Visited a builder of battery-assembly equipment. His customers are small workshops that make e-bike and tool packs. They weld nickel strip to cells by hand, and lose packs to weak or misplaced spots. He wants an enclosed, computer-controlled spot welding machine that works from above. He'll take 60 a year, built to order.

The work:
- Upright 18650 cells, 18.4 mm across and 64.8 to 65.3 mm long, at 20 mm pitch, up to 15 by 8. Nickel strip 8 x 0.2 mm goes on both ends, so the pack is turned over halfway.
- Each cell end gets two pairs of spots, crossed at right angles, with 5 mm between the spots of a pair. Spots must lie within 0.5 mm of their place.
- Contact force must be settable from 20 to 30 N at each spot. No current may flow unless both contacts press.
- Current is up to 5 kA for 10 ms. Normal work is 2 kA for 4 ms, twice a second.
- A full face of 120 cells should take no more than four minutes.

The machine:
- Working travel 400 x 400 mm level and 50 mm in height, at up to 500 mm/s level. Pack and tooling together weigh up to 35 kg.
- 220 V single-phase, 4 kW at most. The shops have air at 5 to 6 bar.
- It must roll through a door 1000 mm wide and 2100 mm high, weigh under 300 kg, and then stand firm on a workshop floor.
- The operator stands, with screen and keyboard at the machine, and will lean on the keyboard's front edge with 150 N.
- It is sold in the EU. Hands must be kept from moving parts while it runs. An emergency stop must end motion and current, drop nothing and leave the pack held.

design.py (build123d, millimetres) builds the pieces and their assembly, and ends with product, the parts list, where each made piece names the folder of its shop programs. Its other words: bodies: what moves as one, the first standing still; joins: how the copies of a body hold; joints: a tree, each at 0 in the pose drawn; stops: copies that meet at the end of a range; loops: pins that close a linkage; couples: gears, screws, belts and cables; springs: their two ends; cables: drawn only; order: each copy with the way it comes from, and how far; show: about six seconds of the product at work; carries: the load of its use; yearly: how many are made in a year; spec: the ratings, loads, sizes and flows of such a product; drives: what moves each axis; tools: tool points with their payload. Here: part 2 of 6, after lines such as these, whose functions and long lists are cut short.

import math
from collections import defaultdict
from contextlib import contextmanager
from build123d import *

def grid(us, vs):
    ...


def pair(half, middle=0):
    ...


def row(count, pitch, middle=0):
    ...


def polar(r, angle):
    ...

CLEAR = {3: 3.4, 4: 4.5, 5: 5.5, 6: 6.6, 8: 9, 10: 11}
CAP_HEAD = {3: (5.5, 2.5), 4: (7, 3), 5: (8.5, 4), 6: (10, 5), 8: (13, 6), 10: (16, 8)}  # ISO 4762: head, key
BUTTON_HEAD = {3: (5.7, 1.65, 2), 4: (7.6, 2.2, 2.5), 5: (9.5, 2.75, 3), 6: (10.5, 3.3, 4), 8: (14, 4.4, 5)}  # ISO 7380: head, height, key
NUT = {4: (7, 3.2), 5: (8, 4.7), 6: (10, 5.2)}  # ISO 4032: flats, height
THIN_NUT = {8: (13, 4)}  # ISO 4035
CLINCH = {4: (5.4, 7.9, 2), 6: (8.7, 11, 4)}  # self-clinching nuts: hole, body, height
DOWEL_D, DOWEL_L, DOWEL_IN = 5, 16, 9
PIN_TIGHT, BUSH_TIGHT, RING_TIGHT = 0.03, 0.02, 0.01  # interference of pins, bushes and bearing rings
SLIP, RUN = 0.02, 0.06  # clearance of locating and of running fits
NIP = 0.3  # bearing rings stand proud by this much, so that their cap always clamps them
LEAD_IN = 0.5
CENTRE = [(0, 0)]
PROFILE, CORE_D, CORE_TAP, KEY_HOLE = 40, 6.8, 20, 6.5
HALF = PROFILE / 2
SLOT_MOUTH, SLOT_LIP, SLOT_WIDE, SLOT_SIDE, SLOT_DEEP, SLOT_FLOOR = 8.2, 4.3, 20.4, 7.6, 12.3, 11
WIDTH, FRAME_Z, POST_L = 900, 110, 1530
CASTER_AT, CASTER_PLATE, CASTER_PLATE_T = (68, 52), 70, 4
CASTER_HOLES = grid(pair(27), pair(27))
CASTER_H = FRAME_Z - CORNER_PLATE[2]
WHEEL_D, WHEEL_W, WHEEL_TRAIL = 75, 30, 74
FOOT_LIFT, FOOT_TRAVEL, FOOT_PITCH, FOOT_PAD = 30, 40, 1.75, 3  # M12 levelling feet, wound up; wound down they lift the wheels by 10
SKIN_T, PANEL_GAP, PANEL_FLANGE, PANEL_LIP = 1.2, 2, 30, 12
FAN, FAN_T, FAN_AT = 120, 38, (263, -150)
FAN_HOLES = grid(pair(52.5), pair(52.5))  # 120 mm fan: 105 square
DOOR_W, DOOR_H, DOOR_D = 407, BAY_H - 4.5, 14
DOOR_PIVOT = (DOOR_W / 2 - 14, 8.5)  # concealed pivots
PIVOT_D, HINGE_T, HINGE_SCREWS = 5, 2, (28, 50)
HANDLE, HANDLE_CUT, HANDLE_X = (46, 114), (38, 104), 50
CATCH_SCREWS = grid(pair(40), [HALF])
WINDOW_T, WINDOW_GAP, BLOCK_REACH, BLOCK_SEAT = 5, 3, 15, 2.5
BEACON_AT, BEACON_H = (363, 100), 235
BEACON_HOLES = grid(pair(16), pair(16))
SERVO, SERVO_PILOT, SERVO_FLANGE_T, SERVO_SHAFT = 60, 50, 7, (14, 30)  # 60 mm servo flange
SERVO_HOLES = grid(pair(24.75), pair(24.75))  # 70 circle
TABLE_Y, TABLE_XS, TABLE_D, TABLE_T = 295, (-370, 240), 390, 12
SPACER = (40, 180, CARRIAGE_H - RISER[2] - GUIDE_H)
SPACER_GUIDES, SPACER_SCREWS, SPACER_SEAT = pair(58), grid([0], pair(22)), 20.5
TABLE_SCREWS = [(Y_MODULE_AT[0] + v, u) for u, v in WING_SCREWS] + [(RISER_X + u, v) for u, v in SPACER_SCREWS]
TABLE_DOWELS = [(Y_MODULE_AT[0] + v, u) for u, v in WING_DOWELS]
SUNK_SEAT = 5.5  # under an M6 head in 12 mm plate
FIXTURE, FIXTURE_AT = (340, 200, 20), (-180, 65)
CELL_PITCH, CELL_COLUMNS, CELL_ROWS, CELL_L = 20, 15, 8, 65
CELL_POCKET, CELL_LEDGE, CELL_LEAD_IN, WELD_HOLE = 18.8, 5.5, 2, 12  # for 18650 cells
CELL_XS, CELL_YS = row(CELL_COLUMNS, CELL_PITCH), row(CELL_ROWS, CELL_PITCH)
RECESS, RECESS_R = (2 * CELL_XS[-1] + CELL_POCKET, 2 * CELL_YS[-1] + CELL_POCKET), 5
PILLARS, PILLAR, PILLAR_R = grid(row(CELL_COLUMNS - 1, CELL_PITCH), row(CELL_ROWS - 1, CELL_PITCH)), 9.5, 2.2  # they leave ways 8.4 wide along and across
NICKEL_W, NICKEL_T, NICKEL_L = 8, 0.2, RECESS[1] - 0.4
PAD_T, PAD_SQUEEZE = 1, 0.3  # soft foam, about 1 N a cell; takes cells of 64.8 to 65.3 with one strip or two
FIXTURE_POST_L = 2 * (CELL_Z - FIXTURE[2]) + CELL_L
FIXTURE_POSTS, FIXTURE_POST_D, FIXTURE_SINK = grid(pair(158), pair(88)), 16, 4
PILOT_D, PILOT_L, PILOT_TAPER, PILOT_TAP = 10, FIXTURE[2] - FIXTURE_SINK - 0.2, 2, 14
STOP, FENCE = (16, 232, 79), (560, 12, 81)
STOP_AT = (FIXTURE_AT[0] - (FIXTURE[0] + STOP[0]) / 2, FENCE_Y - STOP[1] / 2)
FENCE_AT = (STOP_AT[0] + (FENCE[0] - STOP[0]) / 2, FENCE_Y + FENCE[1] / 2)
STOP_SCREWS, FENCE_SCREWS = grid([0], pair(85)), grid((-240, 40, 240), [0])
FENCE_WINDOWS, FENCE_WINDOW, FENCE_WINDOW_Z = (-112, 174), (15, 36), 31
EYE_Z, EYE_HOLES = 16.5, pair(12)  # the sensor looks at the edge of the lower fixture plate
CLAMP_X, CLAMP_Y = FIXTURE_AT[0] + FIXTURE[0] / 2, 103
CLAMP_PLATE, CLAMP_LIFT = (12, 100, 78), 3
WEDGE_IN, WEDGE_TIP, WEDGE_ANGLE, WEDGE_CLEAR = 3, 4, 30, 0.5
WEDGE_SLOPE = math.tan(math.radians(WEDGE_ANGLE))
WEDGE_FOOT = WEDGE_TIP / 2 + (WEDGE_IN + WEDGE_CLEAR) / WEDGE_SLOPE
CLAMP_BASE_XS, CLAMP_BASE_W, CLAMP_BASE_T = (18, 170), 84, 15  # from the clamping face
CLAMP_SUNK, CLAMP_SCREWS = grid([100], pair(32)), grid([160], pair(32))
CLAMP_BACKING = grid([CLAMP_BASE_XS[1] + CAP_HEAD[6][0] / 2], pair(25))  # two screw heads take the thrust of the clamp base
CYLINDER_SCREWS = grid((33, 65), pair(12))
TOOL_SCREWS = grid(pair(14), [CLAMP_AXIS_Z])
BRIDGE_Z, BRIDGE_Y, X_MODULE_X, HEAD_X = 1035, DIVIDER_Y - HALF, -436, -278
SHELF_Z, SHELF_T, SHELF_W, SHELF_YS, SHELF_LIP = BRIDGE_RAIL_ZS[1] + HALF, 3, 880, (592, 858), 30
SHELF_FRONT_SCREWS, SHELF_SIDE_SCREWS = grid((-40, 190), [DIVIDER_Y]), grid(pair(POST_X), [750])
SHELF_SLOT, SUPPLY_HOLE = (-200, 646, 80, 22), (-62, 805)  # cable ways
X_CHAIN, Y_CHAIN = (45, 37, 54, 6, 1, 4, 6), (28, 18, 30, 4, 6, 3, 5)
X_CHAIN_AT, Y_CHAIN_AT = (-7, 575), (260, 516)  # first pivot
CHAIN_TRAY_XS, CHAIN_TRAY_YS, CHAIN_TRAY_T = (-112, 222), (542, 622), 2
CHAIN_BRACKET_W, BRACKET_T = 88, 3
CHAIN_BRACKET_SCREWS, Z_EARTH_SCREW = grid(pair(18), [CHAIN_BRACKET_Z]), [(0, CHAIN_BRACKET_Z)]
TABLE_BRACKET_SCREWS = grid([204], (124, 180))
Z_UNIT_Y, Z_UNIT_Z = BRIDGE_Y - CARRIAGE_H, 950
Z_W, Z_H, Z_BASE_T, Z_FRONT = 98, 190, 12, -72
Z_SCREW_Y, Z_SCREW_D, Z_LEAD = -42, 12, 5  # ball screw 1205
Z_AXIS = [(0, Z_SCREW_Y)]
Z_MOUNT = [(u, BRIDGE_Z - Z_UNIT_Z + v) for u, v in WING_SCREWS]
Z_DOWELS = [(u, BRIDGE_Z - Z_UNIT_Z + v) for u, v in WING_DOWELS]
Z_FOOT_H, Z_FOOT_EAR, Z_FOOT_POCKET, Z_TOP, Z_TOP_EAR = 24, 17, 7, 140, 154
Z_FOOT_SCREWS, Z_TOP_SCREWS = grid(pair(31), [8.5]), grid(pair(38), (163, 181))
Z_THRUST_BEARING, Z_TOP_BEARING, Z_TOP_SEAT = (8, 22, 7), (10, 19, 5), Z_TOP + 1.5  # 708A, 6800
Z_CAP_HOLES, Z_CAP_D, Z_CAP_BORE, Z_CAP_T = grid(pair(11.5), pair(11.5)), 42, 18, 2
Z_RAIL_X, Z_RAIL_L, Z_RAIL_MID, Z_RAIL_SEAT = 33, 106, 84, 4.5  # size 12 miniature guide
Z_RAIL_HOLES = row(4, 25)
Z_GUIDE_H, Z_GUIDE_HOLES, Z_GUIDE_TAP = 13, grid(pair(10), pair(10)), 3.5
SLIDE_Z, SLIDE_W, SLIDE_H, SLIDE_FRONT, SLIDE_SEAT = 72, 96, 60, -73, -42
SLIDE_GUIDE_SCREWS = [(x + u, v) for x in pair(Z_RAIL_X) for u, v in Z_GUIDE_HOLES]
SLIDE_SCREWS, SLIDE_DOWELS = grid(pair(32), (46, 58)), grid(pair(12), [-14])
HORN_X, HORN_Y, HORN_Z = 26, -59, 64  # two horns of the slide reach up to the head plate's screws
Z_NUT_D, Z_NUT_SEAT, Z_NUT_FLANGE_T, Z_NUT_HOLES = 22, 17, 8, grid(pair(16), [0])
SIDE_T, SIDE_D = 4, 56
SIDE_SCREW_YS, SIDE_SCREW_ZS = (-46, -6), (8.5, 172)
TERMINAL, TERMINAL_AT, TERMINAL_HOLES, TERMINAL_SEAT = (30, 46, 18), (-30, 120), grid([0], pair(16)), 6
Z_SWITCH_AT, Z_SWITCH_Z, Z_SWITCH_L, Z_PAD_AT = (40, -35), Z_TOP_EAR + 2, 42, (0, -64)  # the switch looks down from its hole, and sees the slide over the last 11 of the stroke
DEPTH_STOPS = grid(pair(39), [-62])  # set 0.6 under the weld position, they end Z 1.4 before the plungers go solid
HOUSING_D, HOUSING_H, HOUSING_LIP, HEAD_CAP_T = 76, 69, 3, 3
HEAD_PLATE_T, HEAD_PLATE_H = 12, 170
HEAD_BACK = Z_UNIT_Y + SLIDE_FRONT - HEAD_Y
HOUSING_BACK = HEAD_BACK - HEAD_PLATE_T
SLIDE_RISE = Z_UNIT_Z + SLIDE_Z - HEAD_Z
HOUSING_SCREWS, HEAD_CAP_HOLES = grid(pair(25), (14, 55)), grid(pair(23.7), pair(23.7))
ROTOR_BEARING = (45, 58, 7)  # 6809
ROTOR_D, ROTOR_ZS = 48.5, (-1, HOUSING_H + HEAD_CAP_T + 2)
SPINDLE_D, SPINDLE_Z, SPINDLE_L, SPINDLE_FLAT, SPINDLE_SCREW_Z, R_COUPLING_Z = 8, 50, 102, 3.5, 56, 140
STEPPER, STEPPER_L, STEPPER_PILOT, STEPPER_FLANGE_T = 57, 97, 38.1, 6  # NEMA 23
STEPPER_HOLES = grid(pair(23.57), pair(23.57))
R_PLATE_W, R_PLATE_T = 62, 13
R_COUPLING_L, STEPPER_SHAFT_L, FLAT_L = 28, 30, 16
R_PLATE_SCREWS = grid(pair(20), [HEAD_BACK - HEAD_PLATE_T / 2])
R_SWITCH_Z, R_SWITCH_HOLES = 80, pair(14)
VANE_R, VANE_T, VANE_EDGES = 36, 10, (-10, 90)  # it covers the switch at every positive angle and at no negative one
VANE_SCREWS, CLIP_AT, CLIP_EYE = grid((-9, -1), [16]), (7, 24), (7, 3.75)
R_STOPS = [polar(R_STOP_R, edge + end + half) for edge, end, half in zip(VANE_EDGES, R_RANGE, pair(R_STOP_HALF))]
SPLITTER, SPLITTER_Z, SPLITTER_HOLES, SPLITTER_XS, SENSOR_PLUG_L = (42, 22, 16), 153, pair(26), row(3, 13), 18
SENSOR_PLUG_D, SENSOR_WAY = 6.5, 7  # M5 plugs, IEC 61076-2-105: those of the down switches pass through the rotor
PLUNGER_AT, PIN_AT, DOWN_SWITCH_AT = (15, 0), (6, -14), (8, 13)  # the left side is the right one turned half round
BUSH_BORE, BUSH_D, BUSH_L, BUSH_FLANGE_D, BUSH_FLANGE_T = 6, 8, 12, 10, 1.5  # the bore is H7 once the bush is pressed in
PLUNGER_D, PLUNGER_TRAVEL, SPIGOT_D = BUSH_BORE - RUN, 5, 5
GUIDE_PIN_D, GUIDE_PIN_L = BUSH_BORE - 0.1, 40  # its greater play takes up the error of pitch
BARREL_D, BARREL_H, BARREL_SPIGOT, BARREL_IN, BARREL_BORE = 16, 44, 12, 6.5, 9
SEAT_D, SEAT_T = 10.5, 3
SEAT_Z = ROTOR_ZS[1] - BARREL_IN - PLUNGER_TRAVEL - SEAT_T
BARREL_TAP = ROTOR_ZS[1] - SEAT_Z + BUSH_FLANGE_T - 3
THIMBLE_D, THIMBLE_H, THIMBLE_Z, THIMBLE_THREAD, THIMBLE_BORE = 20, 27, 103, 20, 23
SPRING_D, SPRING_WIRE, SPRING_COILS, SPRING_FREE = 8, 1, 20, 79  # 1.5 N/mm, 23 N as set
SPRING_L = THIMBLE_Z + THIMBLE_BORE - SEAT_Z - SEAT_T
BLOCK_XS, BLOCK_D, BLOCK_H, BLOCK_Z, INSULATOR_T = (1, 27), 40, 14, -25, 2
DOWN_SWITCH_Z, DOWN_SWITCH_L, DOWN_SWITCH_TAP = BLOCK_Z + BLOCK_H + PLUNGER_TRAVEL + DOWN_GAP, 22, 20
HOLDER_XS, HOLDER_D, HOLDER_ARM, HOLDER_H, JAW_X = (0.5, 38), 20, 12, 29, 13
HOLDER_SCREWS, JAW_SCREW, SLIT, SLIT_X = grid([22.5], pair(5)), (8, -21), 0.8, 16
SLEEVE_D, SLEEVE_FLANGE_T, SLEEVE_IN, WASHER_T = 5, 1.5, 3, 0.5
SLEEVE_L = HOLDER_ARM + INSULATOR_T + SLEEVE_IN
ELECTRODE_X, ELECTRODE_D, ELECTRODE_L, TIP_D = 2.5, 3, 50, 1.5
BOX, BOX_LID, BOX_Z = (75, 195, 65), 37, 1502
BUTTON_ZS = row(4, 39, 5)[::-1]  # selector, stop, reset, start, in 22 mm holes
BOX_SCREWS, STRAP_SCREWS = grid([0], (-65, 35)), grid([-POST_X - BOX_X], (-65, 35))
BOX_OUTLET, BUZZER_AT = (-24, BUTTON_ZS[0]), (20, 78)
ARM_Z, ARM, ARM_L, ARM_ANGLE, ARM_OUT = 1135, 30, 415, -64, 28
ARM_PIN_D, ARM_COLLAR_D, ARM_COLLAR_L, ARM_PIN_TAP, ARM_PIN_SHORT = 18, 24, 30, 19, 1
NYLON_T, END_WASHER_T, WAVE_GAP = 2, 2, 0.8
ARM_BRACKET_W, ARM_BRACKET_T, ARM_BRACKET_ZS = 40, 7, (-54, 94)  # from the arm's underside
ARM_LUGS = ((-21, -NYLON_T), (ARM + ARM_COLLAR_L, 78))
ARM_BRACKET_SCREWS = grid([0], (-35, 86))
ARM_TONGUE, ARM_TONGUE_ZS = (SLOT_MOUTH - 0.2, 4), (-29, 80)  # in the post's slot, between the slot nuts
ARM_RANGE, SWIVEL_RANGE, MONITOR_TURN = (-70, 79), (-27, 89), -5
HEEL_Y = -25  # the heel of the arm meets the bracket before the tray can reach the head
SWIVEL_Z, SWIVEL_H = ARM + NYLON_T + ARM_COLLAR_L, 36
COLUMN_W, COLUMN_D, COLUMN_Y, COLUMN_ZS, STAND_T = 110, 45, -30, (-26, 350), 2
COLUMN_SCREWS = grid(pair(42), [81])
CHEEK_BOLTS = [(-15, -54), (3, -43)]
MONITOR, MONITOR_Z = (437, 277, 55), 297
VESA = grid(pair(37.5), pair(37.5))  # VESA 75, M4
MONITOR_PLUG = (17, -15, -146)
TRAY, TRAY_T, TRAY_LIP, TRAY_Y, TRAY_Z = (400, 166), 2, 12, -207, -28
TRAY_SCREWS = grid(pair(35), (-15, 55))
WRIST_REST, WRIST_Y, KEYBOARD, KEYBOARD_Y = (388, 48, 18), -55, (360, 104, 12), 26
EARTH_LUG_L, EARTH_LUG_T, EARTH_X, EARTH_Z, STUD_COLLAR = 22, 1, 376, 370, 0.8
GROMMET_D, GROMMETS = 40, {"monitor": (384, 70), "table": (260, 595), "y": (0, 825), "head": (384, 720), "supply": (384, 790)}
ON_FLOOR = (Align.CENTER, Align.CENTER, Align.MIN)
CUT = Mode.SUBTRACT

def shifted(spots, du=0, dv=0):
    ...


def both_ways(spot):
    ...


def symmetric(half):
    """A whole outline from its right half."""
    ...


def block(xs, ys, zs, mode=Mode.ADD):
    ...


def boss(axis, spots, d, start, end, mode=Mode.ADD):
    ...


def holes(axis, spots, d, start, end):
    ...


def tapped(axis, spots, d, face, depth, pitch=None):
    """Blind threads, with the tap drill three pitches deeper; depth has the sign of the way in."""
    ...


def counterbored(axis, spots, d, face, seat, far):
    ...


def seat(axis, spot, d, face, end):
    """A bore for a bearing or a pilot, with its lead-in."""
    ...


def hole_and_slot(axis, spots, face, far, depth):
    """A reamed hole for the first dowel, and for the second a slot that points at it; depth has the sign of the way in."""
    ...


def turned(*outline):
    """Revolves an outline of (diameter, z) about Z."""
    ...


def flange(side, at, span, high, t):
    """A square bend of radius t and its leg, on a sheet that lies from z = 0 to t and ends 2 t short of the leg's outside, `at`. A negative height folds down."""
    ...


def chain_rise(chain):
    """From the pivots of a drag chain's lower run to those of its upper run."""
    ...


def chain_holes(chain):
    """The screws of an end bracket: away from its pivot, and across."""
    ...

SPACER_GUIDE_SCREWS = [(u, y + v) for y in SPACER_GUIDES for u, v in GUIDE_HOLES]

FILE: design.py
def make_spacer():
    with BuildPart() as spacer:
        Box(*SPACER, align=ON_FLOOR)
        counterbored("Z", SPACER_GUIDE_SCREWS, 4, SPACER[2], SPACER_SEAT, 0)
        tapped("Z", SPACER_SCREWS, 6, SPACER[2], -13)
    return spacer.part


FENCE_BOLTS = shifted(STOP_SCREWS, *STOP_AT) + shifted(FENCE_SCREWS, *FENCE_AT)


def make_table():
    with BuildPart() as table:
        block(TABLE_XS, pair(TABLE_D / 2), (0, TABLE_T))
        chamfer(table.edges().filter_by(Axis.Z), 4)
        counterbored("Z", TABLE_SCREWS, 6, TABLE_T, SUNK_SEAT, 0)
        hole_and_slot("Z", TABLE_DOWELS, 0, TABLE_T, TABLE_T)
        holes("Z", FENCE_BOLTS, CLEAR[6], 0, TABLE_T)
        holes("Z", shifted(CLAMP_SUNK + CLAMP_SCREWS + CLAMP_BACKING, CLAMP_X, CLAMP_Y), 6, 0, TABLE_T)
        holes("Z", TABLE_BRACKET_SCREWS, CLEAR[5], 0, TABLE_T)
    return table.part


def make_side_stop():
    with BuildPart() as stop:
        Box(*STOP, align=ON_FLOOR)
        tapped("Z", STOP_SCREWS, 6, 0, 16)
        holes("X", grid([16 - STOP[1] / 2], (20, 62)), CLEAR[4], *pair(STOP[0] / 2))
    return stop.part


def make_back_fence():
    long, t, high = FENCE
    with BuildPart() as fence:
        with BuildSketch(Plane.XZ):
            Polygon((-long / 2, 0), (long / 2, 0), (long / 2, high - 18), (long / 2 - 26, high), (-long / 2, high), align=None)
            with Locations(*grid(FENCE_WINDOWS, [FENCE_WINDOW_Z])):
                RectangleRounded(*FENCE_WINDOW, 3.5, mode=CUT)
        extrude(amount=t / 2, both=True)
        holes("Y", [(x + u, EYE_Z) for x in FENCE_WINDOWS for u in EYE_HOLES], 3, *pair(t / 2))
        tapped("Z", FENCE_SCREWS, 6, 0, 16)
    return fence.part


def make_clamp_base():
    with BuildPart() as base:
        block(CLAMP_BASE_XS, pair(CLAMP_BASE_W / 2), (0, CLAMP_BASE_T))
        chamfer(base.edges().filter_by(Axis.Z), 2)
        holes("Z", CYLINDER_SCREWS, 4, 0, CLAMP_BASE_T)
        holes("Z", CLAMP_SCREWS, CLEAR[6], 0, CLAMP_BASE_T)
        counterbored("Z", CLAMP_SUNK, 6, CLAMP_BASE_T, SUNK_SEAT, 0)
    return base.part


def make_clamp_plate():
    back, wide, high = CLAMP_PLATE
    with BuildPart() as plate:
        block((WEDGE_CLEAR, back), pair(wide / 2), (CLAMP_LIFT, CLAMP_LIFT + high))
        chamfer(plate.edges().filter_by(Axis.X), 2)
        with BuildSketch(Plane.XY.offset(CLAMP_LIFT)):
            Polygon((WEDGE_CLEAR, -WEDGE_FOOT), (WEDGE_CLEAR, WEDGE_FOOT), (-WEDGE_IN, WEDGE_TIP / 2), (-WEDGE_IN, -WEDGE_TIP / 2), align=None)
        extrude(amount=high)
        counterbored("X", TOOL_SCREWS, 5, 0, back / 2, back)
    return plate.part


Y_CHAIN_END = Y_CHAIN_AT[1] - (Y_CHAIN[4] - Y_CHAIN[6]) * Y_CHAIN[0]
Y_CHAIN_END_SCREWS = [(Y_CHAIN_AT[0] + v, Y_CHAIN_END - TABLE_Y + u) for u, v in chain_holes(Y_CHAIN)]


def make_table_bracket():
    with BuildPart() as bracket:
        with BuildSketch(), Locations((235, 169)):
            RectangleRounded(82, 110, 4)
        extrude(amount=BRACKET_T)
        holes("Z", TABLE_BRACKET_SCREWS, CLEAR[5], 0, BRACKET_T)
        holes("Z", Y_CHAIN_END_SCREWS, CLEAR[4], 0, BRACKET_T)
    return bracket.part


def make_fixture_plate():
    long, wide, t = FIXTURE
    aside = 1  # each notch lies off the rib by this much, so that only its outer flank bears
    deep = WEDGE_IN + (WEDGE_TIP / 2 + aside) * WEDGE_SLOPE
    notches = [(long / 2 - u, y + v / WEDGE_SLOPE) for y in pair(CLAMP_Y - FIXTURE_AT[1] - aside) for u, v in ((0, -deep), (deep, 0), (0, deep))]
    with BuildPart() as plate:
        with BuildSketch() as outline:
            Polygon(*symmetric([(long / 2, -wide / 2), *notches, (long / 2, wide / 2)]), align=None)
            fillet(outline.vertices().filter_by(lambda v: abs(v.X) < long / 2), 5.2)
            chamfer(outline.vertices().filter_by(lambda v: abs(v.Y) == wide / 2), 2)
        extrude(amount=t)
        with BuildSketch(Plane.XY.offset(CELL_LEDGE)):
            RectangleRounded(*RECESS, RECESS_R)
        extrude(amount=t, mode=CUT)
        chamfer(plate.faces().sort_by(Axis.Z)[-1].inner_wires()[0].edges(), CELL_LEAD_IN)
        with BuildPart(mode=Mode.PRIVATE) as pillar:
            with BuildSketch(Plane.XY.offset(CELL_LEDGE)):
                RectangleRounded(PILLAR, PILLAR, PILLAR_R, rotation=45)
            extrude(amount=t - CELL_LEDGE)
            chamfer(pillar.edges().group_by(Axis.Z)[-1], CELL_LEAD_IN)
        with Locations(*PILLARS):
            add(pillar.part)
        holes("Z", grid(CELL_XS, CELL_YS), WELD_HOLE, 0, CELL_LEDGE)
        holes("Z", FIXTURE_POSTS, PILOT_D, 0, t)
        holes("Z", FIXTURE_POSTS, 15, 0, FIXTURE_SINK)
    return plate.part


def make_cell_pad():
    with BuildPart() as pad:
        with BuildSketch():
            RectangleRounded(RECESS[0] - 0.6, RECESS[1] - 0.6, RECESS_R)
            with Locations(*grid(CELL_XS, CELL_YS), *PILLARS):
                Circle(WELD_HOLE / 2, mode=CUT)
        extrude(amount=PAD_T)
    return pad.part


def make_fixture_post():
    pilot, shoulder = PILOT_D - 0.1, FIXTURE_POST_L / 2
    end = shoulder + PILOT_L
    with BuildPart() as post:  # its pilots find the plate before the cells do
        turned((0, 0), (FIXTURE_POST_D, 0), (FIXTURE_POST_D, shoulder), (pilot, shoulder), (pilot, end - PILOT_TAPER), (pilot - 1.4, end), (0, end))
        tapped("Z", CENTRE, 6, end, -PILOT_TAP)
        mirror(about=Plane.XY)
    return post.part


# ---------------------------------------------------------------- X chain
X_CHAIN_Z = SHELF_Z + SHELF_T + CHAIN_TRAY_T + X_CHAIN[1] / 2
X_CHAIN_TOP = X_CHAIN_Z + chain_rise(X_CHAIN) + X_CHAIN[1] / 2
X_CHAIN_END = X_CHAIN_AT[0] + (X_CHAIN[4] - X_CHAIN[6]) * X_CHAIN[0]
X_CHAIN_SCREWS = [(X_CHAIN_AT[0] - u, X_CHAIN_AT[1] + v) for u, v in chain_holes(X_CHAIN)]


def make_chain_tray():
    with BuildPart() as tray:
        block(CHAIN_TRAY_XS, (CHAIN_TRAY_YS[0] + 2 * CHAIN_TRAY_T, CHAIN_TRAY_YS[1]), (0, CHAIN_TRAY_T))
        flange("-Y", CHAIN_TRAY_YS[0], CHAIN_TRAY_XS, 11, CHAIN_TRAY_T)
        holes("Z", SHELF_FRONT_SCREWS, CLEAR[6], 0, CHAIN_TRAY_T)
        holes("Z", X_CHAIN_SCREWS, CLINCH[4][0], 0, CHAIN_TRAY_T)
    return tray.part


def make_chain_bracket():
    top, reach = X_CHAIN_TOP - Z_UNIT_Z + BRACKET_T, X_CHAIN_AT[1] - Z_UNIT_Y
    with BuildPart() as bracket:
        block(pair(CHAIN_BRACKET_W / 2), (Z_H - 30, top - 2 * BRACKET_T), (0, BRACKET_T))
        flange("+Y", top, pair(CHAIN_BRACKET_W / 2), reach + X_CHAIN[2] / 2, BRACKET_T)
        holes("Z", CHAIN_BRACKET_SCREWS, CLEAR[5], 0, BRACKET_T)
        holes("Z", Z_EARTH_SCREW, CLEAR[6], 0, BRACKET_T)
        holes("Y", [(HEAD_X - X_CHAIN_END + u, reach + v) for u, v in chain_holes(X_CHAIN)], CLEAR[4], top, top - BRACKET_T)
    return bracket.part


# ---------------------------------------------------------------- Z unit
Z_RAIL_SCREWS = shifted(grid(pair(Z_RAIL_X), Z_RAIL_HOLES), 0, Z_RAIL_MID)


def side_threads(spots):
    tapped("X", spots, 4, Z_W / 2, -9)
    tapped("X", spots, 4, -Z_W / 2, 9)


def make_z_base():
    with BuildPart() as base:
        block(pair(Z_W / 2), (-Z_BASE_T, 0), (0, Z_H))
        counterbored("Y", Z_MOUNT, 6, -Z_BASE_T, -SUNK_SEAT, 0)
        hole_and_slot("Y", Z_DOWELS, -Z_BASE_T, 0, Z_BASE_T)
        counterbored("Y", Z_FOOT_SCREWS + Z_TOP_SCREWS, 5, 0, -Z_BASE_T / 2, -Z_BASE_T)
        holes("Y", Z_RAIL_SCREWS, 3, -Z_BASE_T, 0)
        holes("Y", CHAIN_BRACKET_SCREWS, 5, -Z_BASE_T, 0)
        holes("Y", Z_EARTH_SCREW, 6, -Z_BASE_T, 0)
        side_threads(grid(SIDE_SCREW_YS[1:], SIDE_SCREW_ZS))
    return base.part


def make_z_foot_block():
    with BuildPart() as foot:
        block(pair(Z_W / 2), (Z_FRONT, -Z_BASE_T), (0, Z_FOOT_EAR))
        block(pair(25), (Z_FRONT, -Z_BASE_T), (0, Z_FOOT_H))
        holes("Z", Z_AXIS, Z_CAP_D + 2, 0, Z_FOOT_POCKET + NIP)
        seat("Z", *Z_AXIS, Z_THRUST_BEARING[1], Z_FOOT_POCKET + NIP, Z_FOOT_POCKET + 2 * Z_THRUST_BEARING[2])
        holes("Z", Z_AXIS, Z_CAP_BORE, 0, Z_FOOT_H)
        holes("Z", DEPTH_STOPS, 8, 0, Z_FOOT_EAR)
        tapped("Z", shifted(Z_CAP_HOLES, 0, Z_SCREW_Y), 3, Z_FOOT_POCKET + NIP, 8)
        tapped("Y", Z_FOOT_SCREWS, 5, -Z_BASE_T, -12)
        side_threads([(SIDE_SCREW_YS[0], SIDE_SCREW_ZS[0])])
    return foot.part


def make_z_thrust_cap():
    with BuildPart() as cap:
        with BuildSketch():
            Circle(Z_CAP_D / 2)
            Circle(Z_CAP_BORE / 2, mode=CUT)
        extrude(amount=Z_CAP_T)
        holes("Z", Z_CAP_HOLES, CLEAR[3], 0, Z_CAP_T)
    return cap.part


def make_z_top_block():
    with BuildPart() as top:
        block(pair(Z_W / 2), (Z_FRONT, -Z_BASE_T), (Z_TOP_EAR, Z_H))
        block(pair(SERVO / 2), (Z_FRONT, -Z_BASE_T), (Z_TOP, Z_H))
        with BuildSketch(Plane.XY.offset(Z_TOP)), Locations(*grid(pair(Z_W / 2), [Z_FRONT])):  # room for the slide's horns
            RectangleRounded(Z_W - 2 * HORN_X + 4, 2 * (HORN_Y - Z_FRONT + 4), 6.5)
        extrude(amount=HORN_Z - SLIDE_H / 2, mode=CUT)
        seat("Z", *Z_AXIS, SERVO_PILOT, Z_H, Z_H - 4)
        holes("Z", Z_AXIS, 36, Z_H, Z_TOP + 6)
        seat("Z", *Z_AXIS, Z_TOP_BEARING[1], Z_TOP + 6, Z_TOP_SEAT)
        holes("Z", Z_AXIS, 16, Z_TOP_SEAT, Z_TOP)
        holes("Y", grid([10], (Z_TOP + 14, Z_TOP + 34)), 10, Z_FRONT, Z_SCREW_Y)  # for the coupling's key
        tapped("Z", shifted(SERVO_HOLES, 0, Z_SCREW_Y), 5, Z_H, -11)
        holes("Z", [Z_SWITCH_AT], 8, Z_H, Z_H - 16)
        holes("Z", [Z_SWITCH_AT], CLEAR[8], Z_TOP_EAR, Z_H - 16)
        tapped("Y", Z_TOP_SCREWS, 5, -Z_BASE_T, -12)
        side_threads([(SIDE_SCREW_YS[0], SIDE_SCREW_ZS[1])])
    return top.part


def make_z_slide():
    back = -Z_BASE_T - Z_GUIDE_H
    with BuildPart() as slide:
        block(pair(SLIDE_W / 2), (SLIDE_FRONT, back), pair(SLIDE_H / 2))
        for side in (-1, 1):
            block((side * HORN_X, side * SLIDE_W / 2), (SLIDE_FRONT, HORN_Y), (0, HORN_Z))
        chamfer(slide.edges().filter_by(Axis.Z).group_by(Axis.Y)[0], 1)
        with BuildSketch(Plane.XY.offset(Z_NUT_SEAT)), Locations(*Z_AXIS):
            RectangleRounded(44, 27, 6.5)
        extrude(amount=SLIDE_H, mode=CUT)
        holes("Z", Z_AXIS, Z_NUT_D, Z_NUT_SEAT, -SLIDE_H / 2)
        tapped("Z", shifted(Z_NUT_HOLES, 0, Z_SCREW_Y), 4, Z_NUT_SEAT, -10)
        counterbored("Y", SLIDE_GUIDE_SCREWS, 3, SLIDE_FRONT, SLIDE_SEAT, back)
        holes("Y", SLIDE_SCREWS, 5, SLIDE_FRONT, HORN_Y)
        holes("Y", SLIDE_DOWELS, DOWEL_D - PIN_TIGHT, SLIDE_FRONT, SLIDE_FRONT + DOWEL_IN + 1)
    return slide.part


def make_z_side_plate():
    with BuildPart() as plate:
        with BuildSketch():
            RectangleRounded(SIDE_D, Z_H, 2, align=(Align.MAX, Align.MIN))
        extrude(amount=SIDE_T)
        holes("Z", grid(SIDE_SCREW_YS, SIDE_SCREW_ZS), CLEAR[4], 0, SIDE_T)
        holes("Z", shifted(TERMINAL_HOLES, *TERMINAL_AT), 4, 0, SIDE_T)
    return plate.part


def make_lead_insulator():
    wide, high, t = TERMINAL
    with BuildPart() as insulator:
        with BuildSketch():
            RectangleRounded(wide, high, 3)
        extrude(amount=t)
        counterbored("Z", TERMINAL_HOLES, 4, t, TERMINAL_SEAT, 0)
        holes("Z", CENTRE, 8, 0, t)
    return insulator.part


# ---------------------------------------------------------------- head
HEAD_DOWELS = shifted(SLIDE_DOWELS, 0, SLIDE_RISE)


def make_head_plate():
    with BuildPart() as plate:
        block(pair(HOUSING_D / 2), (HOUSING_BACK, HEAD_BACK), (0, HEAD_PLATE_H))
        counterbored("Y", HOUSING_SCREWS, 5, HEAD_BACK, HEAD_BACK - HEAD_PLATE_T / 2, HOUSING_BACK)
        holes("Y", shifted(SLIDE_SCREWS, 0, SLIDE_RISE), CLEAR[5], HOUSING_BACK, HEAD_BACK)
        hole_and_slot("Y", HEAD_DOWELS, HOUSING_BACK, HEAD_BACK, HEAD_PLATE_T)
        holes("Y", grid(R_SWITCH_HOLES, [R_SWITCH_Z]) + grid(SPLITTER_HOLES, [SPLITTER_Z]), 3, HOUSING_BACK, HEAD_BACK)
        tapped("Z", R_PLATE_SCREWS, 5, HEAD_PLATE_H, -12)
    return plate.part


def make_head_housing():
    with BuildPart() as housing:
        with BuildSketch():
            Circle(HOUSING_D / 2)
            Rectangle(HOUSING_D, HOUSING_BACK, align=(Align.CENTER, Align.MIN))
        extrude(amount=HOUSING_H - NIP)
        seat("Z", *CENTRE, ROTOR_BEARING[1], HOUSING_H - NIP, HOUSING_LIP)
        holes("Z", CENTRE, 54, 0, HOUSING_LIP)
        tapped("Z", HEAD_CAP_HOLES, 3, HOUSING_H - NIP, -7)
        tapped("Z", R_STOPS, 4, HOUSING_H - NIP, -10)
        tapped("Y", HOUSING_SCREWS, 5, HOUSING_BACK, -12)
    return housing.part


def make_head_cap():
    with BuildPart() as cap:
        with BuildSketch():
            Circle(HOUSING_D / 2)
            Circle(27, mode=CUT)
        extrude(amount=HEAD_CAP_T)
        holes("Z", HEAD_CAP_HOLES, CLEAR[3], 0, HEAD_CAP_T)
        holes("Z", R_STOPS, CLEAR[4], 0, HEAD_CAP_T)
    return cap.part


def make_rotor():
    (low, top), journal = ROTOR_ZS, ROTOR_BEARING[0] + RING_TIGHT
    shoulders = (HOUSING_LIP + ROTOR_BEARING[2], HOUSING_H - ROTOR_BEARING[2])
    with BuildPart() as rotor:
        turned((0, low), (journal - 2 * LEAD_IN, low), (journal, low + LEAD_IN), (journal, shoulders[0]), (ROTOR_D, shoulders[0]), (ROTOR_D, shoulders[1]),
               (journal, shoulders[1]), (journal, top - LEAD_IN), (journal - 2 * LEAD_IN, top), (0, top))
        holes("Z", CENTRE, SPINDLE_D, top, SPINDLE_Z - 1)
        holes("Z", both_ways(PLUNGER_AT), BUSH_D, low, top)
        tapped("Z", both_ways(PLUNGER_AT), BARREL_SPIGOT, top, -BARREL_TAP, pitch=1)  # the upper bushes are seated on their floors
        tapped("Z", VANE_SCREWS, 3, top, -7)
        holes("Z", both_ways(PIN_AT), BUSH_D, low, 24)
        tapped("Z", both_ways(DOWN_SWITCH_AT), 8, low, DOWN_SWITCH_TAP, pitch=1)
        holes("Z", both_ways(DOWN_SWITCH_AT), SENSOR_WAY, low, top)
        holes("Y", [(0, SPINDLE_SCREW_Z)], 4, 0, ROTOR_D / 2)
    return rotor.part


def make_bearing_spacer():
    with BuildPart() as spacer:  # between the outer rings
        Cylinder(ROTOR_BEARING[1] / 2 - 0.1, HOUSING_H - HOUSING_LIP - 2 * ROTOR_BEARING[2], align=ON_FLOOR)
        chamfer(spacer.edges().filter_by(GeomType.CIRCLE), LEAD_IN)
        holes("Z", CENTRE, 52, 0, HOUSING_H)
    return spacer.part


def make_spindle():
    with BuildPart() as spindle:
        Cylinder(SPINDLE_D / 2, SPINDLE_L, align=ON_FLOOR)
        chamfer(spindle.edges().filter_by(GeomType.CIRCLE), LEAD_IN)
        for end in (0, SPINDLE_L):  # flats for the set screws
            block(pair(SPINDLE_D), (SPINDLE_FLAT, SPINDLE_D), pair(FLAT_L, end), CUT)
    return spindle.part


def make_stepper_plate():
    with BuildPart() as plate:
        block(pair(R_PLATE_W / 2), (-R_PLATE_W / 2, HEAD_BACK), (0, R_PLATE_T))
        fillet(plate.edges().filter_by(Axis.Z).group_by(Axis.Y)[0], 8)
        seat("Z", *CENTRE, STEPPER_PILOT, R_PLATE_T, 0)
        holes("Z", STEPPER_HOLES, 4, 0, R_PLATE_T)
        counterbored("Z", R_PLATE_SCREWS, 5, R_PLATE_T, 7, 0)
    return plate.part


def make_vane():
    first, last = VANE_EDGES
    corners = [polar(27, last), (4, 18), (17, 18), (25, 8)]
    with BuildPart() as vane:  # reaches round the right barrel
        with BuildSketch() as outline:
            Polygon(polar(25, first), polar(2 * VANE_R, first), polar(2 * VANE_R, last), corners[0], (-14, 22), (-14, 11), (4, 11), *corners[1:], align=None)
            fillet(outline.vertices().filter_by(lambda v: any(math.dist((v.X, v.Y), corner) < 0.1 for corner in corners)), 3.5)
            Circle(VANE_R, mode=Mode.INTERSECT)
        extrude(amount=VANE_T)
        holes("Z", VANE_SCREWS, CLEAR[3], 0, VANE_T)
        holes("Z", [CLIP_AT], 3, 0, VANE_T)
    return vane.part


def guide_rod(spigot, d, length):
    """A ground rod whose shoulder stands on the plunger block."""
    turned((0, 0), (spigot - 0.6, 0), (spigot, 0.3), (spigot, BLOCK_H), (d, BLOCK_H), (d, length - 0.3), (d - 0.6, length), (0, length))


def make_plunger():
    with BuildPart() as plunger:
        guide_rod(SPIGOT_D - SLIP, PLUNGER_D, SEAT_Z - BLOCK_Z)
        tapped("Z", CENTRE, 4, SEAT_Z - BLOCK_Z, -10)
    return plunger.part


def make_guide_pin():
    with BuildPart() as pin:
        guide_rod(SPIGOT_D + PIN_TIGHT, GUIDE_PIN_D, GUIDE_PIN_L)
    return pin.part


def make_spring_seat():
    with BuildPart() as spring_seat:  # its collar stops the plunger on the bush below and on the barrel above
        turned((0, -8), (3, -8), (4, -7.5), (4, -1.5), (3, -1.5), (3, 0), (SEAT_D, 0), (SEAT_D, SEAT_T), (5.5, SEAT_T), (5.5, SEAT_T + 7.5), (4.5, SEAT_T + 8), (0, SEAT_T + 8))
    return spring_seat.part


def make_spring():
    with BuildPart() as spring:
        Cylinder(SPRING_D / 2, SPRING_L, align=ON_FLOOR)
        holes("Z", CENTRE, SPRING_D - 2 * SPRING_WIRE, 0, SPRING_L)
    return spring.part


def make_barrel():
    spigot, run_out = BARREL_SPIGOT, BARREL_H - THIMBLE_THREAD
    with BuildPart() as barrel:  # M12 x 1 below, M16 x 1 above
        turned((BARREL_BORE, -BARREL_IN), (spigot - 1.2, -BARREL_IN), (spigot, 0.6 - BARREL_IN), (spigot, -2), (spigot - 1.3, -2), (spigot - 1.3, 0), (BARREL_D, 0),
               (BARREL_D, run_out - 2), (BARREL_D - 1.4, run_out - 2), (BARREL_D - 1.4, run_out), (BARREL_D, run_out),
               (BARREL_D, BARREL_H - 0.7), (BARREL_D - 1.4, BARREL_H), (BARREL_BORE, BARREL_H))
    return barrel.part


def make_thimble():
    with BuildPart() as thimble:  # knurled; one turn adds 1.5 N
        Cylinder(THIMBLE_D / 2, THIMBLE_H, align=ON_FLOOR)
        chamfer(thimble.edges().filter_by(GeomType.CIRCLE), 0.8)
        tapped("Z", CENTRE, BARREL_D, 0, THIMBLE_THREAD, pitch=1)
    return thimble.part


def make_plunger_block():
    with BuildPart() as carrier:  # of steel, as the down switch's target
        block(BLOCK_XS, pair(BLOCK_D / 2), (0, BLOCK_H))
        chamfer(carrier.edges().filter_by(Axis.Z).group_by(Axis.X)[-1], 10)
        holes("Z", [PLUNGER_AT, PIN_AT], SPIGOT_D, 0, BLOCK_H)
        holes("Z", HOLDER_SCREWS, SLEEVE_D, 0, SLEEVE_IN + 1)
        holes("Z", HOLDER_SCREWS, 3, 0, BLOCK_H)
        holes("X", [(0, BLOCK_H / 2)], 4, PLUNGER_AT[0] + 1, BLOCK_XS[1])
    return carrier.part

def make_insulator():
    with BuildPart() as insulator:
        block((HOLDER_XS[0], BLOCK_XS[1] + 2), pair(HOLDER_D / 2 + 1), (0, INSULATOR_T))
        holes("Z", HOLDER_SCREWS, SLEEVE_D + 0.1, 0, INSULATOR_T)
    return insulator.part


def make_insulating_sleeve():
    with BuildPart() as sleeve:  # also dowels the holder to its block
        turned((3.2, -SLEEVE_FLANGE_T), (8, -SLEEVE_FLANGE_T), (8, 0), (SLEEVE_D - SLIP, 0), (SLEEVE_D - SLIP, SLEEVE_L - 0.3), (SLEEVE_D - 0.6, SLEEVE_L), (3.2, SLEEVE_L))
    return sleeve.part


def make_electrode_holder():
    inner, outer = HOLDER_XS
    with BuildPart() as holder:
        with BuildSketch(Plane.XZ) as outline:
            Polygon((inner, 0), (inner, -HOLDER_H), (JAW_X - 3, -HOLDER_H), (JAW_X, 3 - HOLDER_H), (JAW_X, -HOLDER_ARM), (outer, -HOLDER_ARM), (outer, 0), align=None)
            fillet(outline.vertices().filter_by(lambda v: (v.X, v.Y) == (JAW_X, -HOLDER_ARM)), 4.5)
        extrude(amount=HOLDER_D / 2, both=True)
        holes("Z", [(ELECTRODE_X, 0)], ELECTRODE_D, 0, -HOLDER_H)
        holes("Z", HOLDER_SCREWS, SLEEVE_D, 0, -HOLDER_ARM)
        holes("Y", [JAW_SCREW], CLEAR[4], *pair(HOLDER_D / 2))
        tapped("X", [(0, -HOLDER_ARM / 2)], 6, outer, -9.5)
        block((0, SLIT_X), pair(SLIT / 2), (0, -HOLDER_H), CUT)
    return holder.part


def make_electrode():
    with BuildPart() as electrode:
        turned((0, 0), (TIP_D, 0), (ELECTRODE_D, 4), (ELECTRODE_D, ELECTRODE_L), (0, ELECTRODE_L))
    return electrode.part


# ---------------------------------------------------------------- monitor arm
def make_arm_bracket():
    (low, top), side = ARM_BRACKET_ZS, ARM_BRACKET_W / 2
    with BuildPart() as bracket:
        with BuildSketch(Plane.XZ):
            Polygon(*symmetric([(side - 4, low), (side, ARM_LUGS[0][0]), (side, ARM_LUGS[1][1]), (7, top)]), align=None)
        extrude(amount=ARM_BRACKET_T)
        for lug in ARM_LUGS:
            block(pair(side), (-ARM_OUT - ARM_COLLAR_D / 2 - 6, 0), lug)
        block(pair(ARM_TONGUE[0] / 2), (0, ARM_TONGUE[1]), ARM_TONGUE_ZS)
        holes("Y", ARM_BRACKET_SCREWS, CLEAR[6], 0, -ARM_BRACKET_T)
        holes("Z", [(0, -ARM_OUT)], ARM_PIN_D, *ARM_LUGS[0])
        holes("Z", [(0, -ARM_OUT)], ARM_COLLAR_D, *ARM_LUGS[1])
    return bracket.part


def make_monitor_arm():
    across, along = polar(1, ARM_ANGLE + ARM_RANGE[0])
    heel = (ARM_OUT - ARM_BRACKET_T - HEEL_Y * across) / along
    with BuildPart() as arm:
        with BuildSketch() as outline:
            with Locations((ARM_L / 2, 0)):
                SlotCenterToCenter(ARM_L, ARM)
            Polygon((heel, 0), (heel, HEEL_Y), (heel + 10, HEEL_Y), (heel + 10 - HEEL_Y, 0), align=None)
            fillet(outline.vertices().filter_by(lambda v: HEEL_Y < v.Y < -1 and v.X < ARM), 8.5)
        extrude(amount=ARM)
        for x in (0, ARM_L):
            seat("Z", (x, 0), ARM_PIN_D, ARM, 0)
    return arm.part


def make_root_pin():
    end = ARM_LUGS[0][0] + ARM_PIN_SHORT
    with BuildPart() as pin:  # a screw in its lower end draws the collar down on the arm
        stepped(end, ARM_PIN_D - RUN, ARM, ARM_COLLAR_D - RUN, ARM_LUGS[1][1])
        rims = pin.edges().filter_by(GeomType.CIRCLE).sort_by(Axis.Z)
        chamfer([rims[0], rims[-1]], LEAD_IN)
        tapped("Z", CENTRE, 8, end, ARM_PIN_TAP)
    return pin.part


def make_swivel_pin():
    with BuildPart() as pin:  # 80 MPa under 150 N on the wrist rest
        stepped(ARM_PIN_SHORT, ARM_PIN_D - RUN, ARM + NYLON_T, ARM_COLLAR_D, SWIVEL_Z, ARM_PIN_D + PIN_TIGHT, SWIVEL_Z + SWIVEL_H)
        rims = pin.edges().filter_by(GeomType.CIRCLE).sort_by(Axis.Z)
        chamfer([rims[0], rims[-1]], LEAD_IN)
        tapped("Z", CENTRE, 8, ARM_PIN_SHORT, ARM_PIN_TAP)
    return pin.part


def make_swivel_block():
    front, side = COLUMN_Y + STAND_T, COLUMN_W / 2 - 2 * STAND_T - 1
    with BuildPart() as swivel:
        with BuildSketch():
            Polygon(*symmetric([(side, front), (side, front + 20), (14, 18)]), align=None)
        extrude(amount=SWIVEL_H)
        seat("Z", *CENTRE, ARM_PIN_D, 0, SWIVEL_H)
        tapped("Y", shifted(COLUMN_SCREWS, 0, -SWIVEL_Z), 6, front, 12)
    return swivel.part


def make_column():
    (low, top), side, t = COLUMN_ZS, COLUMN_W / 2, STAND_T
    with BuildPart() as column:
        block(pair(side - 2 * t), (low, top), (0, t))
        for sign, x in (("-X", -side), ("+X", side)):
            flange(sign, x, (low, top), 2 * t, t)
        with BuildSketch(Plane.YZ.offset(-side), Plane.YZ.offset(side - t)):
            Polygon((top, 2 * t), (top, 16), (120, 16), (85, COLUMN_D), (-50, COLUMN_D), (-62, 22), (-62, 3.5 * t), (low, 3.5 * t), (low, 2 * t), align=None)
        extrude(amount=t)
        holes("Z", shifted(VESA, 0, MONITOR_Z), CLEAR[4], 0, t)
        holes("Z", COLUMN_SCREWS, CLEAR[6], 0, t)
        holes("X", [(z, y - COLUMN_Y) for y, z in CHEEK_BOLTS], CLEAR[5], -side, side)
        holes("X", grid((41, 100), [20]), 8, -side, side)
    return column.part


def make_tray_bracket():
    side, t = COLUMN_W / 2 + STAND_T, STAND_T
    front, back = TRAY_Y - TRAY[1] / 2 + 4, COLUMN_Y - 6
    with BuildPart() as bracket:
        block(pair(side - 2 * t), (front, back), (0, t))
        for sign, x in (("-X", -side), ("+X", side)):
            flange(sign, x, (front, back), 2 * t, t)
        with BuildSketch(Plane.YZ.offset(-side), Plane.YZ.offset(side - t)):
            Polygon((front, 2 * t), (back, 2 * t), (back, 3.5 * t), (12, 3.5 * t), (12, 20), (-8, 37), (-22, 37), (-85, 13), (front, 13), align=None)
        extrude(amount=t)
        holes("Z", shifted(TRAY_SCREWS, 0, TRAY_Y), CLEAR[4], 0, t)
        holes("X", [(y, TRAY_Z - z) for y, z in CHEEK_BOLTS], CLEAR[5], -side, side)
    return bracket.part


def make_keyboard_tray():
    xs = pair(TRAY[0] / 2)
    with BuildPart() as tray:
        block(xs, pair(TRAY[1] / 2 - 2 * TRAY_T), (0, TRAY_T))
        flange("-Y", -TRAY[1] / 2, xs, TRAY_LIP, TRAY_T)
        flange("+Y", TRAY[1] / 2, xs, TRAY_LIP, TRAY_T)
        holes("Z", TRAY_SCREWS, CLEAR[4], 0, TRAY_T)
    return tray.part


def make_wrist_rest():
    with BuildPart() as rest:
        with BuildSketch():
            RectangleRounded(*WRIST_REST[:2], 12)
        extrude(amount=WRIST_REST[2])
    return rest.part


# ---------------------------------------------------------------- standard parts
def hexagon(flats, start, end, mode=Mode.ADD):
    with BuildSketch(Plane.XY.offset(start)) as section:
        RegularPolygon(flats / 2, 6, major_radius=False)
    extrude(section.sketch, amount=end - start, mode=mode)


def make_cap_screw(d, length):
    head, key = CAP_HEAD[d]
    with BuildPart() as screw:
        turned((0, -length), (d, -length), (d, 0), (head, 0), (head, 0.9 * d), (0.9 * head, d), (0, d))
        hexagon(key, d / 2, d, CUT)
    return screw.part


def make_button_screw(d, length):
    head, high, key = BUTTON_HEAD[d]
    with BuildPart() as screw:
        turned((0, -length), (d, -length), (d, 0), (head, 0), (0.9 * head, 0.4 * high), (1.25 * key, high), (0, high))
        hexagon(key, 0.4 * high, high, CUT)
    return screw.part


def make_flange_screw(d, length):
    with BuildPart() as screw:
        add(make_button_screw(d, length))
        boss("Z", CENTRE, 13.6, 0, 1.2)
    return screw.part


def make_pan_screw(d, length):
    with BuildPart() as screw:
        turned((0, -length), (d, -length), (d, 0), (2 * d, 0), (2 * d, 0.35 * d), (1.2 * d, 0.75 * d), (0, 0.75 * d))
        with BuildSketch(Plane.XY.offset(0.35 * d)), PolarLocations(0, 2, angular_range=180):
            Rectangle(d, 0.2 * d)
        extrude(amount=d, mode=CUT)
    return screw.part


def make_set_screw(d, length):
    with BuildPart() as screw:
        turned((0, -length), (d - 1, -length), (d, 0.5 - length), (d, 0), (0, 0))
        hexagon(d / 2, -2, 0, CUT)
    return screw.part


def make_nut(d):
    with BuildPart() as nut:
        hexagon(NUT[d][0], 0, NUT[d][1])
        holes("Z", CENTRE, d, 0, NUT[d][1])
    return nut.part


def make_thin_nut(d):
    with BuildPart() as nut:
        hexagon(THIN_NUT[d][0], 0, THIN_NUT[d][1])
        holes("Z", CENTRE, d, 0, THIN_NUT[d][1])
    return nut.part


def make_clinch_nut(d):
    hole, body, high = CLINCH[d]
    with BuildPart() as nut:
        turned((d, -0.9), (hole, -0.9), (hole, 0), (body, 0), (body, high), (d, high))
    return nut.part


def make_weld_stud():
    with BuildPart() as stud:
        stepped(0, 7.5, STUD_COLLAR, 6, 12)
    return stud.part


def make_ring(bore, d, high):
    with BuildPart() as ring:
        turned((bore, 0), (d, 0), (d, high), (bore, high))
    return ring.part


def make_bush():
    with BuildPart() as bush:
        stepped(BUSH_FLANGE_T - BUSH_L, BUSH_D + BUSH_TIGHT, 0, BUSH_FLANGE_D, BUSH_FLANGE_T)
        holes("Z", CENTRE, BUSH_BORE, -BUSH_L, BUSH_L)
    return bush.part


def race(bearing):
    return bearing[0] + 0.32 * (bearing[1] - bearing[0])


def make_inner_ring(bearing):
    return make_ring(bearing[0], race(bearing), bearing[2])


def make_outer_ring(bearing):
    return make_ring(race(bearing) + 0.1, bearing[1], bearing[2])


def make_dowel(d, length):
    with BuildPart() as dowel:
        Cylinder(d / 2, length, align=ON_FLOOR)
        chamfer(dowel.edges().filter_by(GeomType.CIRCLE), 0.1 * d)
    return dowel.part


def make_z_pad():
    with BuildPart() as pad:
        boss("Z", CENTRE, 10, 0, -2)
    return pad.part


def make_cell():
    with BuildPart() as cell:
        turned((0, 0), (18.4, 0), (18.4, CELL_L - 1.2), (6.6, CELL_L - 1.2), (6.6, CELL_L), (0, CELL_L))
    return cell.part


def make_nickel_strip():
    with BuildPart() as strip:
        Box(NICKEL_W, NICKEL_L, NICKEL_T, align=ON_FLOOR)
    return strip.part


def make_ladder_strip():
    with BuildPart() as strip:  # joins two columns in series
        with BuildSketch():
            with GridLocations(CELL_PITCH, 0, 2, 1):
                Rectangle(NICKEL_W, NICKEL_L)
            with GridLocations(0, CELL_PITCH, 1, CELL_ROWS):
                Rectangle(CELL_PITCH, NICKEL_W)
        extrude(amount=NICKEL_T)
    return strip.part


def make_slot_nut(d):
    with BuildPart() as nut:  # the profile's face lies at z = 0, its slot along x; the spring leaf that keeps it in place is left off
        block(pair(3.9), pair(7.5), (-SLOT_LIP - 5, -SLOT_LIP))
        boss("Z", CENTRE, 7.6, -SLOT_LIP, 2 - SLOT_LIP)
        holes("Z", CENTRE, d, 0, -SLOT_DEEP)
    return nut.part


def make_window_block():
    with BuildPart() as holder:
        block((0, 24), pair(12), (WINDOW_T - HALF, 8))
        fillet(holder.edges().filter_by(Axis.Z).group_by(Axis.X)[-1], 5)
        counterbored("X", CENTRE, 6, 24, BLOCK_SEAT, 0)
        holes("Z", [(BLOCK_REACH, 0)], 5, -HALF, 0)
    return holder.part


def make_post_cap():
    with BuildPart() as cap:
        with BuildSketch():
            RectangleRounded(PROFILE, PROFILE, 2)
        extrude(amount=3)
        boss("Z", CENTRE, CORE_D + 0.1, 0, -10)
    return cap.part


def make_grommet(d):
    with BuildPart() as grommet:
        turned((d - 4, -8), (d - 1, -8), (d + 0.6, -6), (d + 0.6, 0), (d + 5, 0), (d + 4, 2), (d - 4, 2))
    return grommet.part


def make_cable_entry(name):
    with BuildPart() as entry:  # its membrane closes round each cable, so that nothing drops into the cabinet
        add(make_grommet(GROMMET_D))
        boss("Z", CENTRE, GROMMET_D, 0, 2)
        for spot, d in ENTRIES[name]:
            holes("Z", [spot], d, 0, 2)
    return entry.part


def make_lead_clip():
    with BuildPart() as clip:
        block(pair(4), (-4, CLIP_EYE[0]), (0, 2))
        boss("X", [CLIP_EYE], 7.4, *pair(4))
        holes("X", [CLIP_EYE], 5, *pair(4))
        holes("Z", CENTRE, CLEAR[3], 0, 2)
    return clip.part


def make_oval_grommet():
    long, wide = SHELF_SLOT[2:]
    with BuildPart() as grommet:
        for over, start, end, mode in ((0.6, -8, 0, Mode.ADD), (5, 0, 2, Mode.ADD), (-4, -8, 2, CUT)):
            with BuildSketch(Plane.XY.offset(start)):
                SlotOverall(long + over, wide + over)
            extrude(amount=end - start, mode=mode)
    return grommet.part


# ---------------------------------------------------------------- bought fittings
def make_caster_plate():
    with BuildPart() as plate:
        with BuildSketch(Plane.XY.offset(CASTER_H)):
            RectangleRounded(CASTER_PLATE, CASTER_PLATE, 6)
        extrude(amount=-CASTER_PLATE_T)
        boss("Z", CENTRE, 54, CASTER_H, CASTER_H - 9.9)
        boss("Z", CENTRE, 20, CASTER_H, CASTER_H - 15)
        boss("Z", CENTRE, 28, CASTER_H - 14.1, CASTER_H - 17)
        holes("Z", CASTER_HOLES, CLEAR[6], 0, CASTER_H)
        holes("Z", CENTRE, 13, 0, CASTER_H)
    return plate.part


def make_caster_fork():
    top, axle, inner = CASTER_H - 10, [(WHEEL_TRAIL, WHEEL_D / 2)], WHEEL_W / 2 + 2
    outer = inner + 3
    with BuildPart() as fork:
        with BuildSketch(Plane.XZ):
            Polygon((-21, top), (-19, 72), (-10, 61), (WHEEL_TRAIL - 5, 26.6), (WHEEL_TRAIL + 12, 38), (WHEEL_TRAIL + 4, top), align=None)
            with Locations(*axle):
                Circle(12)
        extrude(amount=outer + 1, both=True)
        for half, high, mode in ((outer, top, Mode.INTERSECT), (inner, top - 4, CUT)):  # the sheet wraps round the foot
            with BuildSketch(), Locations((WHEEL_TRAIL, 0)):
                SlotCenterToCenter(2 * WHEEL_TRAIL, 2 * half)
            extrude(amount=high, mode=mode)
        holes("Z", CENTRE, 20.2, top, top - 4)
        block(pair(9), pair(inner + 0.5), (58, 78))
        holes("Z", CENTRE, 12.1, 0, top)
        boss("Y", axle, 10, *pair(outer + 8))
        for side in (-1, 1):
            with BuildSketch(Plane.XZ.offset(side * outer)), Locations(*axle):
                RegularPolygon(8, 6, major_radius=False)
            extrude(amount=side * 5)
            boss("Y", axle, 50, side * (WHEEL_W / 2 + 0.2), side * (inner - 1))  # thread guards
            boss("Y", axle, 36, side * (inner - 1), side * inner)
            with BuildSketch(Plane.XZ.offset(side * (inner - 1))), Locations(*axle):
                Circle(25)
                Circle(22, mode=CUT)
            extrude(amount=side * 0.8)
    return fork.part


def make_caster_foot():
    top = FRAME_Z - FOOT_LIFT - 1
    with BuildPart() as foot:
        turned((0, FOOT_PAD), (42, FOOT_PAD), (42, 7), (35, 12), (20, 16), (12, 16), (12, top), (0, top))
        hexagon(17, 15, 24)
    return foot.part


def make_caster_pad():
    with BuildPart() as pad:
        boss("Z", CENTRE, 41, 0, FOOT_PAD)
    return pad.part


def make_caster_wheel():
    with BuildPart() as wheel:
        Cylinder(WHEEL_D / 2, WHEEL_W)
        fillet(wheel.edges().filter_by(GeomType.CIRCLE), 7)
        holes("Z", CENTRE, 10.2, *pair(WHEEL_W))
    return wheel.part


def make_hinge(hand):
    behind = HALF - DOOR_PIVOT[1]
    with BuildPart() as hinge:
        block((-7 * hand, (HINGE_SCREWS[1] + 9) * hand), (-6, behind + 10), (0, HINGE_T))
        boss("Z", CENTRE, PIVOT_D, 0, 10)
        holes("Z", [(x * hand, behind) for x in HINGE_SCREWS], CLEAR[6], 0, HINGE_T)
    return hinge.part


def make_catch():
    with BuildPart() as catch:
        block(pair(48), (DOOR_D + 1, 32), (0, 2))
        block(pair(30), (DOOR_D + 1, 32), (0, 20))
        for x in pair(19):
            block(pair(11, x), (SKIN_T, 32), (7, 20))
        holes("Z", CATCH_SCREWS, CLEAR[6], 0, 2)
    return catch.part


def make_handle():
    wide, high = HANDLE_CUT[0] / 2 - 0.15, HANDLE_CUT[1] / 2 - 0.15
    with BuildPart() as handle:
        with BuildSketch():
            RectangleRounded(*HANDLE, 2)
        extrude(amount=-3)
        chamfer(handle.edges().group_by(Axis.Z)[0], 1.5)
        block(pair(wide), pair(high), (0, 18))
        with BuildSketch(Plane.XZ):
            Polygon(*symmetric([(wide + 0.8, SKIN_T + 0.05), (wide + 0.8, 2), (wide, 6)]), align=None)
        extrude(amount=20, both=True)
        block(pair(wide - 1.5), pair(high - 1.5), (0, 16.5), CUT)
        block((10 - wide, wide - 1.5), pair(high - 4), (-3, 0), CUT)
    return handle.part


def make_fan():
    with BuildPart() as fan:
        with BuildSketch():
            RectangleRounded(FAN, FAN, 7)
            Circle(FAN / 2 - 3, mode=CUT)
            Circle(24)
        extrude(amount=FAN_T)
        with BuildSketch(Plane.XY.offset(FAN_T)), PolarLocations(40, 4):
            Rectangle(38, 5)
        extrude(amount=-3)
        with Locations((0, 0, 17)), PolarLocations(35, 5):
            Box(36, 36, 1.5, rotation=(40, 0, 0))
        holes("Z", FAN_HOLES, 4, 0, FAN_T)
    return fan.part


def make_fan_guard():
    with BuildPart() as guard:
        with BuildSketch(Plane.XY.offset(1.6)):
            for r in range(58, 10, -9):
                Circle(r)
                Circle(r - 1.6, mode=CUT)
        extrude(amount=1.6)
        with BuildSketch():
            with PolarLocations(41, 4, 45):
                Rectangle(62, 2)
            with Locations(*FAN_HOLES):
                Circle(4.2)
                Circle(CLEAR[4] / 2, mode=CUT)
        extrude(amount=1.6)
    return guard.part


def make_box_base():
    deep = BOX[2] - BOX_LID
    with BuildPart() as base:
        with BuildSketch():
            RectangleRounded(*BOX[:2], 5)
        extrude(amount=deep)
        block(pair(BOX[0] / 2 - 3), pair(BOX[1] / 2 - 3), (3, deep), CUT)
        boss("Z", BOX_SCREWS, 10, 0, 10)
        holes("Z", BOX_SCREWS, 4, 0, 10)
        holes("Z", [BOX_OUTLET], 14, 0, 3)
        holes("Z", [BUZZER_AT], 16, 0, 3)
    return base.part


def make_box_lid():
    corners = grid(pair(BOX[0] / 2 - 7), pair(BOX[1] / 2 - 7))
    with BuildPart() as lid:
        with BuildSketch(Plane.XY.offset(BOX[2])):
            RectangleRounded(*BOX[:2], 5)
        extrude(amount=-BOX_LID)
        fillet(lid.edges().group_by(Axis.Z)[-1], 2.5)
        block(pair(BOX[0] / 2 - 3), pair(BOX[1] / 2 - 3), (0, BOX[2] - 3), CUT)
        holes("Z", grid([0], BUTTON_ZS), 22, 0, BOX[2])
        holes("Z", corners, 7, BOX[2], BOX[2] - 2)
        boss("Z", corners, 5, BOX[2] - 2, BOX[2] - 0.6)
    return lid.part


def make_button_body():
    with BuildPart() as body:
        turned((0, -46), (21, -46), (21, -12), (22, -12), (22, 0), (29, 0), (29, 9), (27, 11), (23, 11), (23, 2), (10.2, 2), (10.2, -14), (0, -14))
    return body.part


def make_button_cap():
    with BuildPart() as cap:
        turned((0, -10), (10, -10), (10, 6), (22.6, 6), (22.6, 12), (20, 13), (0, 13))
    return cap.part


def make_mushroom():
    with BuildPart() as cap:
        turned((0, -10), (10, -10), (10, 6), (22.6, 6), (22.6, 16), (38, 16), (38, 24), (32, 28), (16, 30), (0, 30))
    return cap.part


def make_selector_knob():
    with BuildPart() as knob:
        turned((0, -10), (10, -10), (10, 2.1), (22.6, 2.1), (22.6, 13), (0, 13))
        with BuildSketch(Plane.XY.offset(13)):
            SlotOverall(24, 7, rotation=45)
        extrude(amount=13)
    return knob.part


def make_buzzer():
    with BuildPart() as buzzer:
        turned((0, -12), (16, -12), (16, 0), (30, 0), (30, 20), (26, 24), (0, 24))
    return buzzer.part


def make_beacon():
    with BuildPart() as beacon:
        turned((10, 0), (62, 0), (62, 7), (26, 14), (20, 14), (20, 118), (52, 128), (52, 163), (48, 166), (0, 166), (0, 20), (10, 20))
        holes("Z", BEACON_HOLES, 4, 0, 14)
    return beacon.part


def make_beacon_lens():
    with BuildPart() as lens:
        turned((42, 166), (46, 166), (46, BEACON_H - 4), (40, BEACON_H), (0, BEACON_H), (0, BEACON_H - 4), (42, BEACON_H - 6))
    return lens.part


def make_monitor():
    wide, high, deep = MONITOR
    with BuildPart() as monitor:
        with BuildSketch(Plane.XZ.offset(deep)):
            RectangleRounded(wide, high, 5)
        extrude(amount=-20)
        fillet(monitor.edges().group_by(Axis.Y)[0], 2)
        with BuildSketch(Plane.XZ.offset(deep - 20)):
            Rectangle(wide - 60, high - 40)
        with BuildSketch(Plane.XZ):
            Rectangle(wide - 170, high - 110)
        loft()
        block(pair(205), (-deep, 2.5 - deep), pair(119, 6), CUT)
        for x in row(5, 16, 165):
            block(pair(4, x), (4 - deep, 10 - deep), (-high / 2 - 1.5, 0))
        holes("Y", VESA, 4, 0, -10)
        x, y, z = MONITOR_PLUG  # the angled mains plug, and the lug for the desk stand
        boss("Z", [(x - 24, y)], 12, z, -90)
        boss("X", [(y, z)], 14, x - 32, x)
        boss("Y", [(-54, 4 - high / 2)], 24, 12 - deep, 20 - deep)
        boss("Y", [(-56, -2 - high / 2)], 5, 10.5 - deep, 20 - deep)
    return monitor.part


def make_keyboard():
    wide, deep, high = KEYBOARD
    with BuildPart() as keyboard:
        block(pair(wide / 2), pair(deep / 2), (3, high))
        boss("Z", grid(pair(wide / 2 - 20), pair(deep / 2 - 15)), 12, 0, 3)
        with BuildSketch(Plane.XY.offset(high)), GridLocations(19, 19, 18, 5):
            Rectangle(16, 16)
        extrude(amount=3)
    return keyboard.part
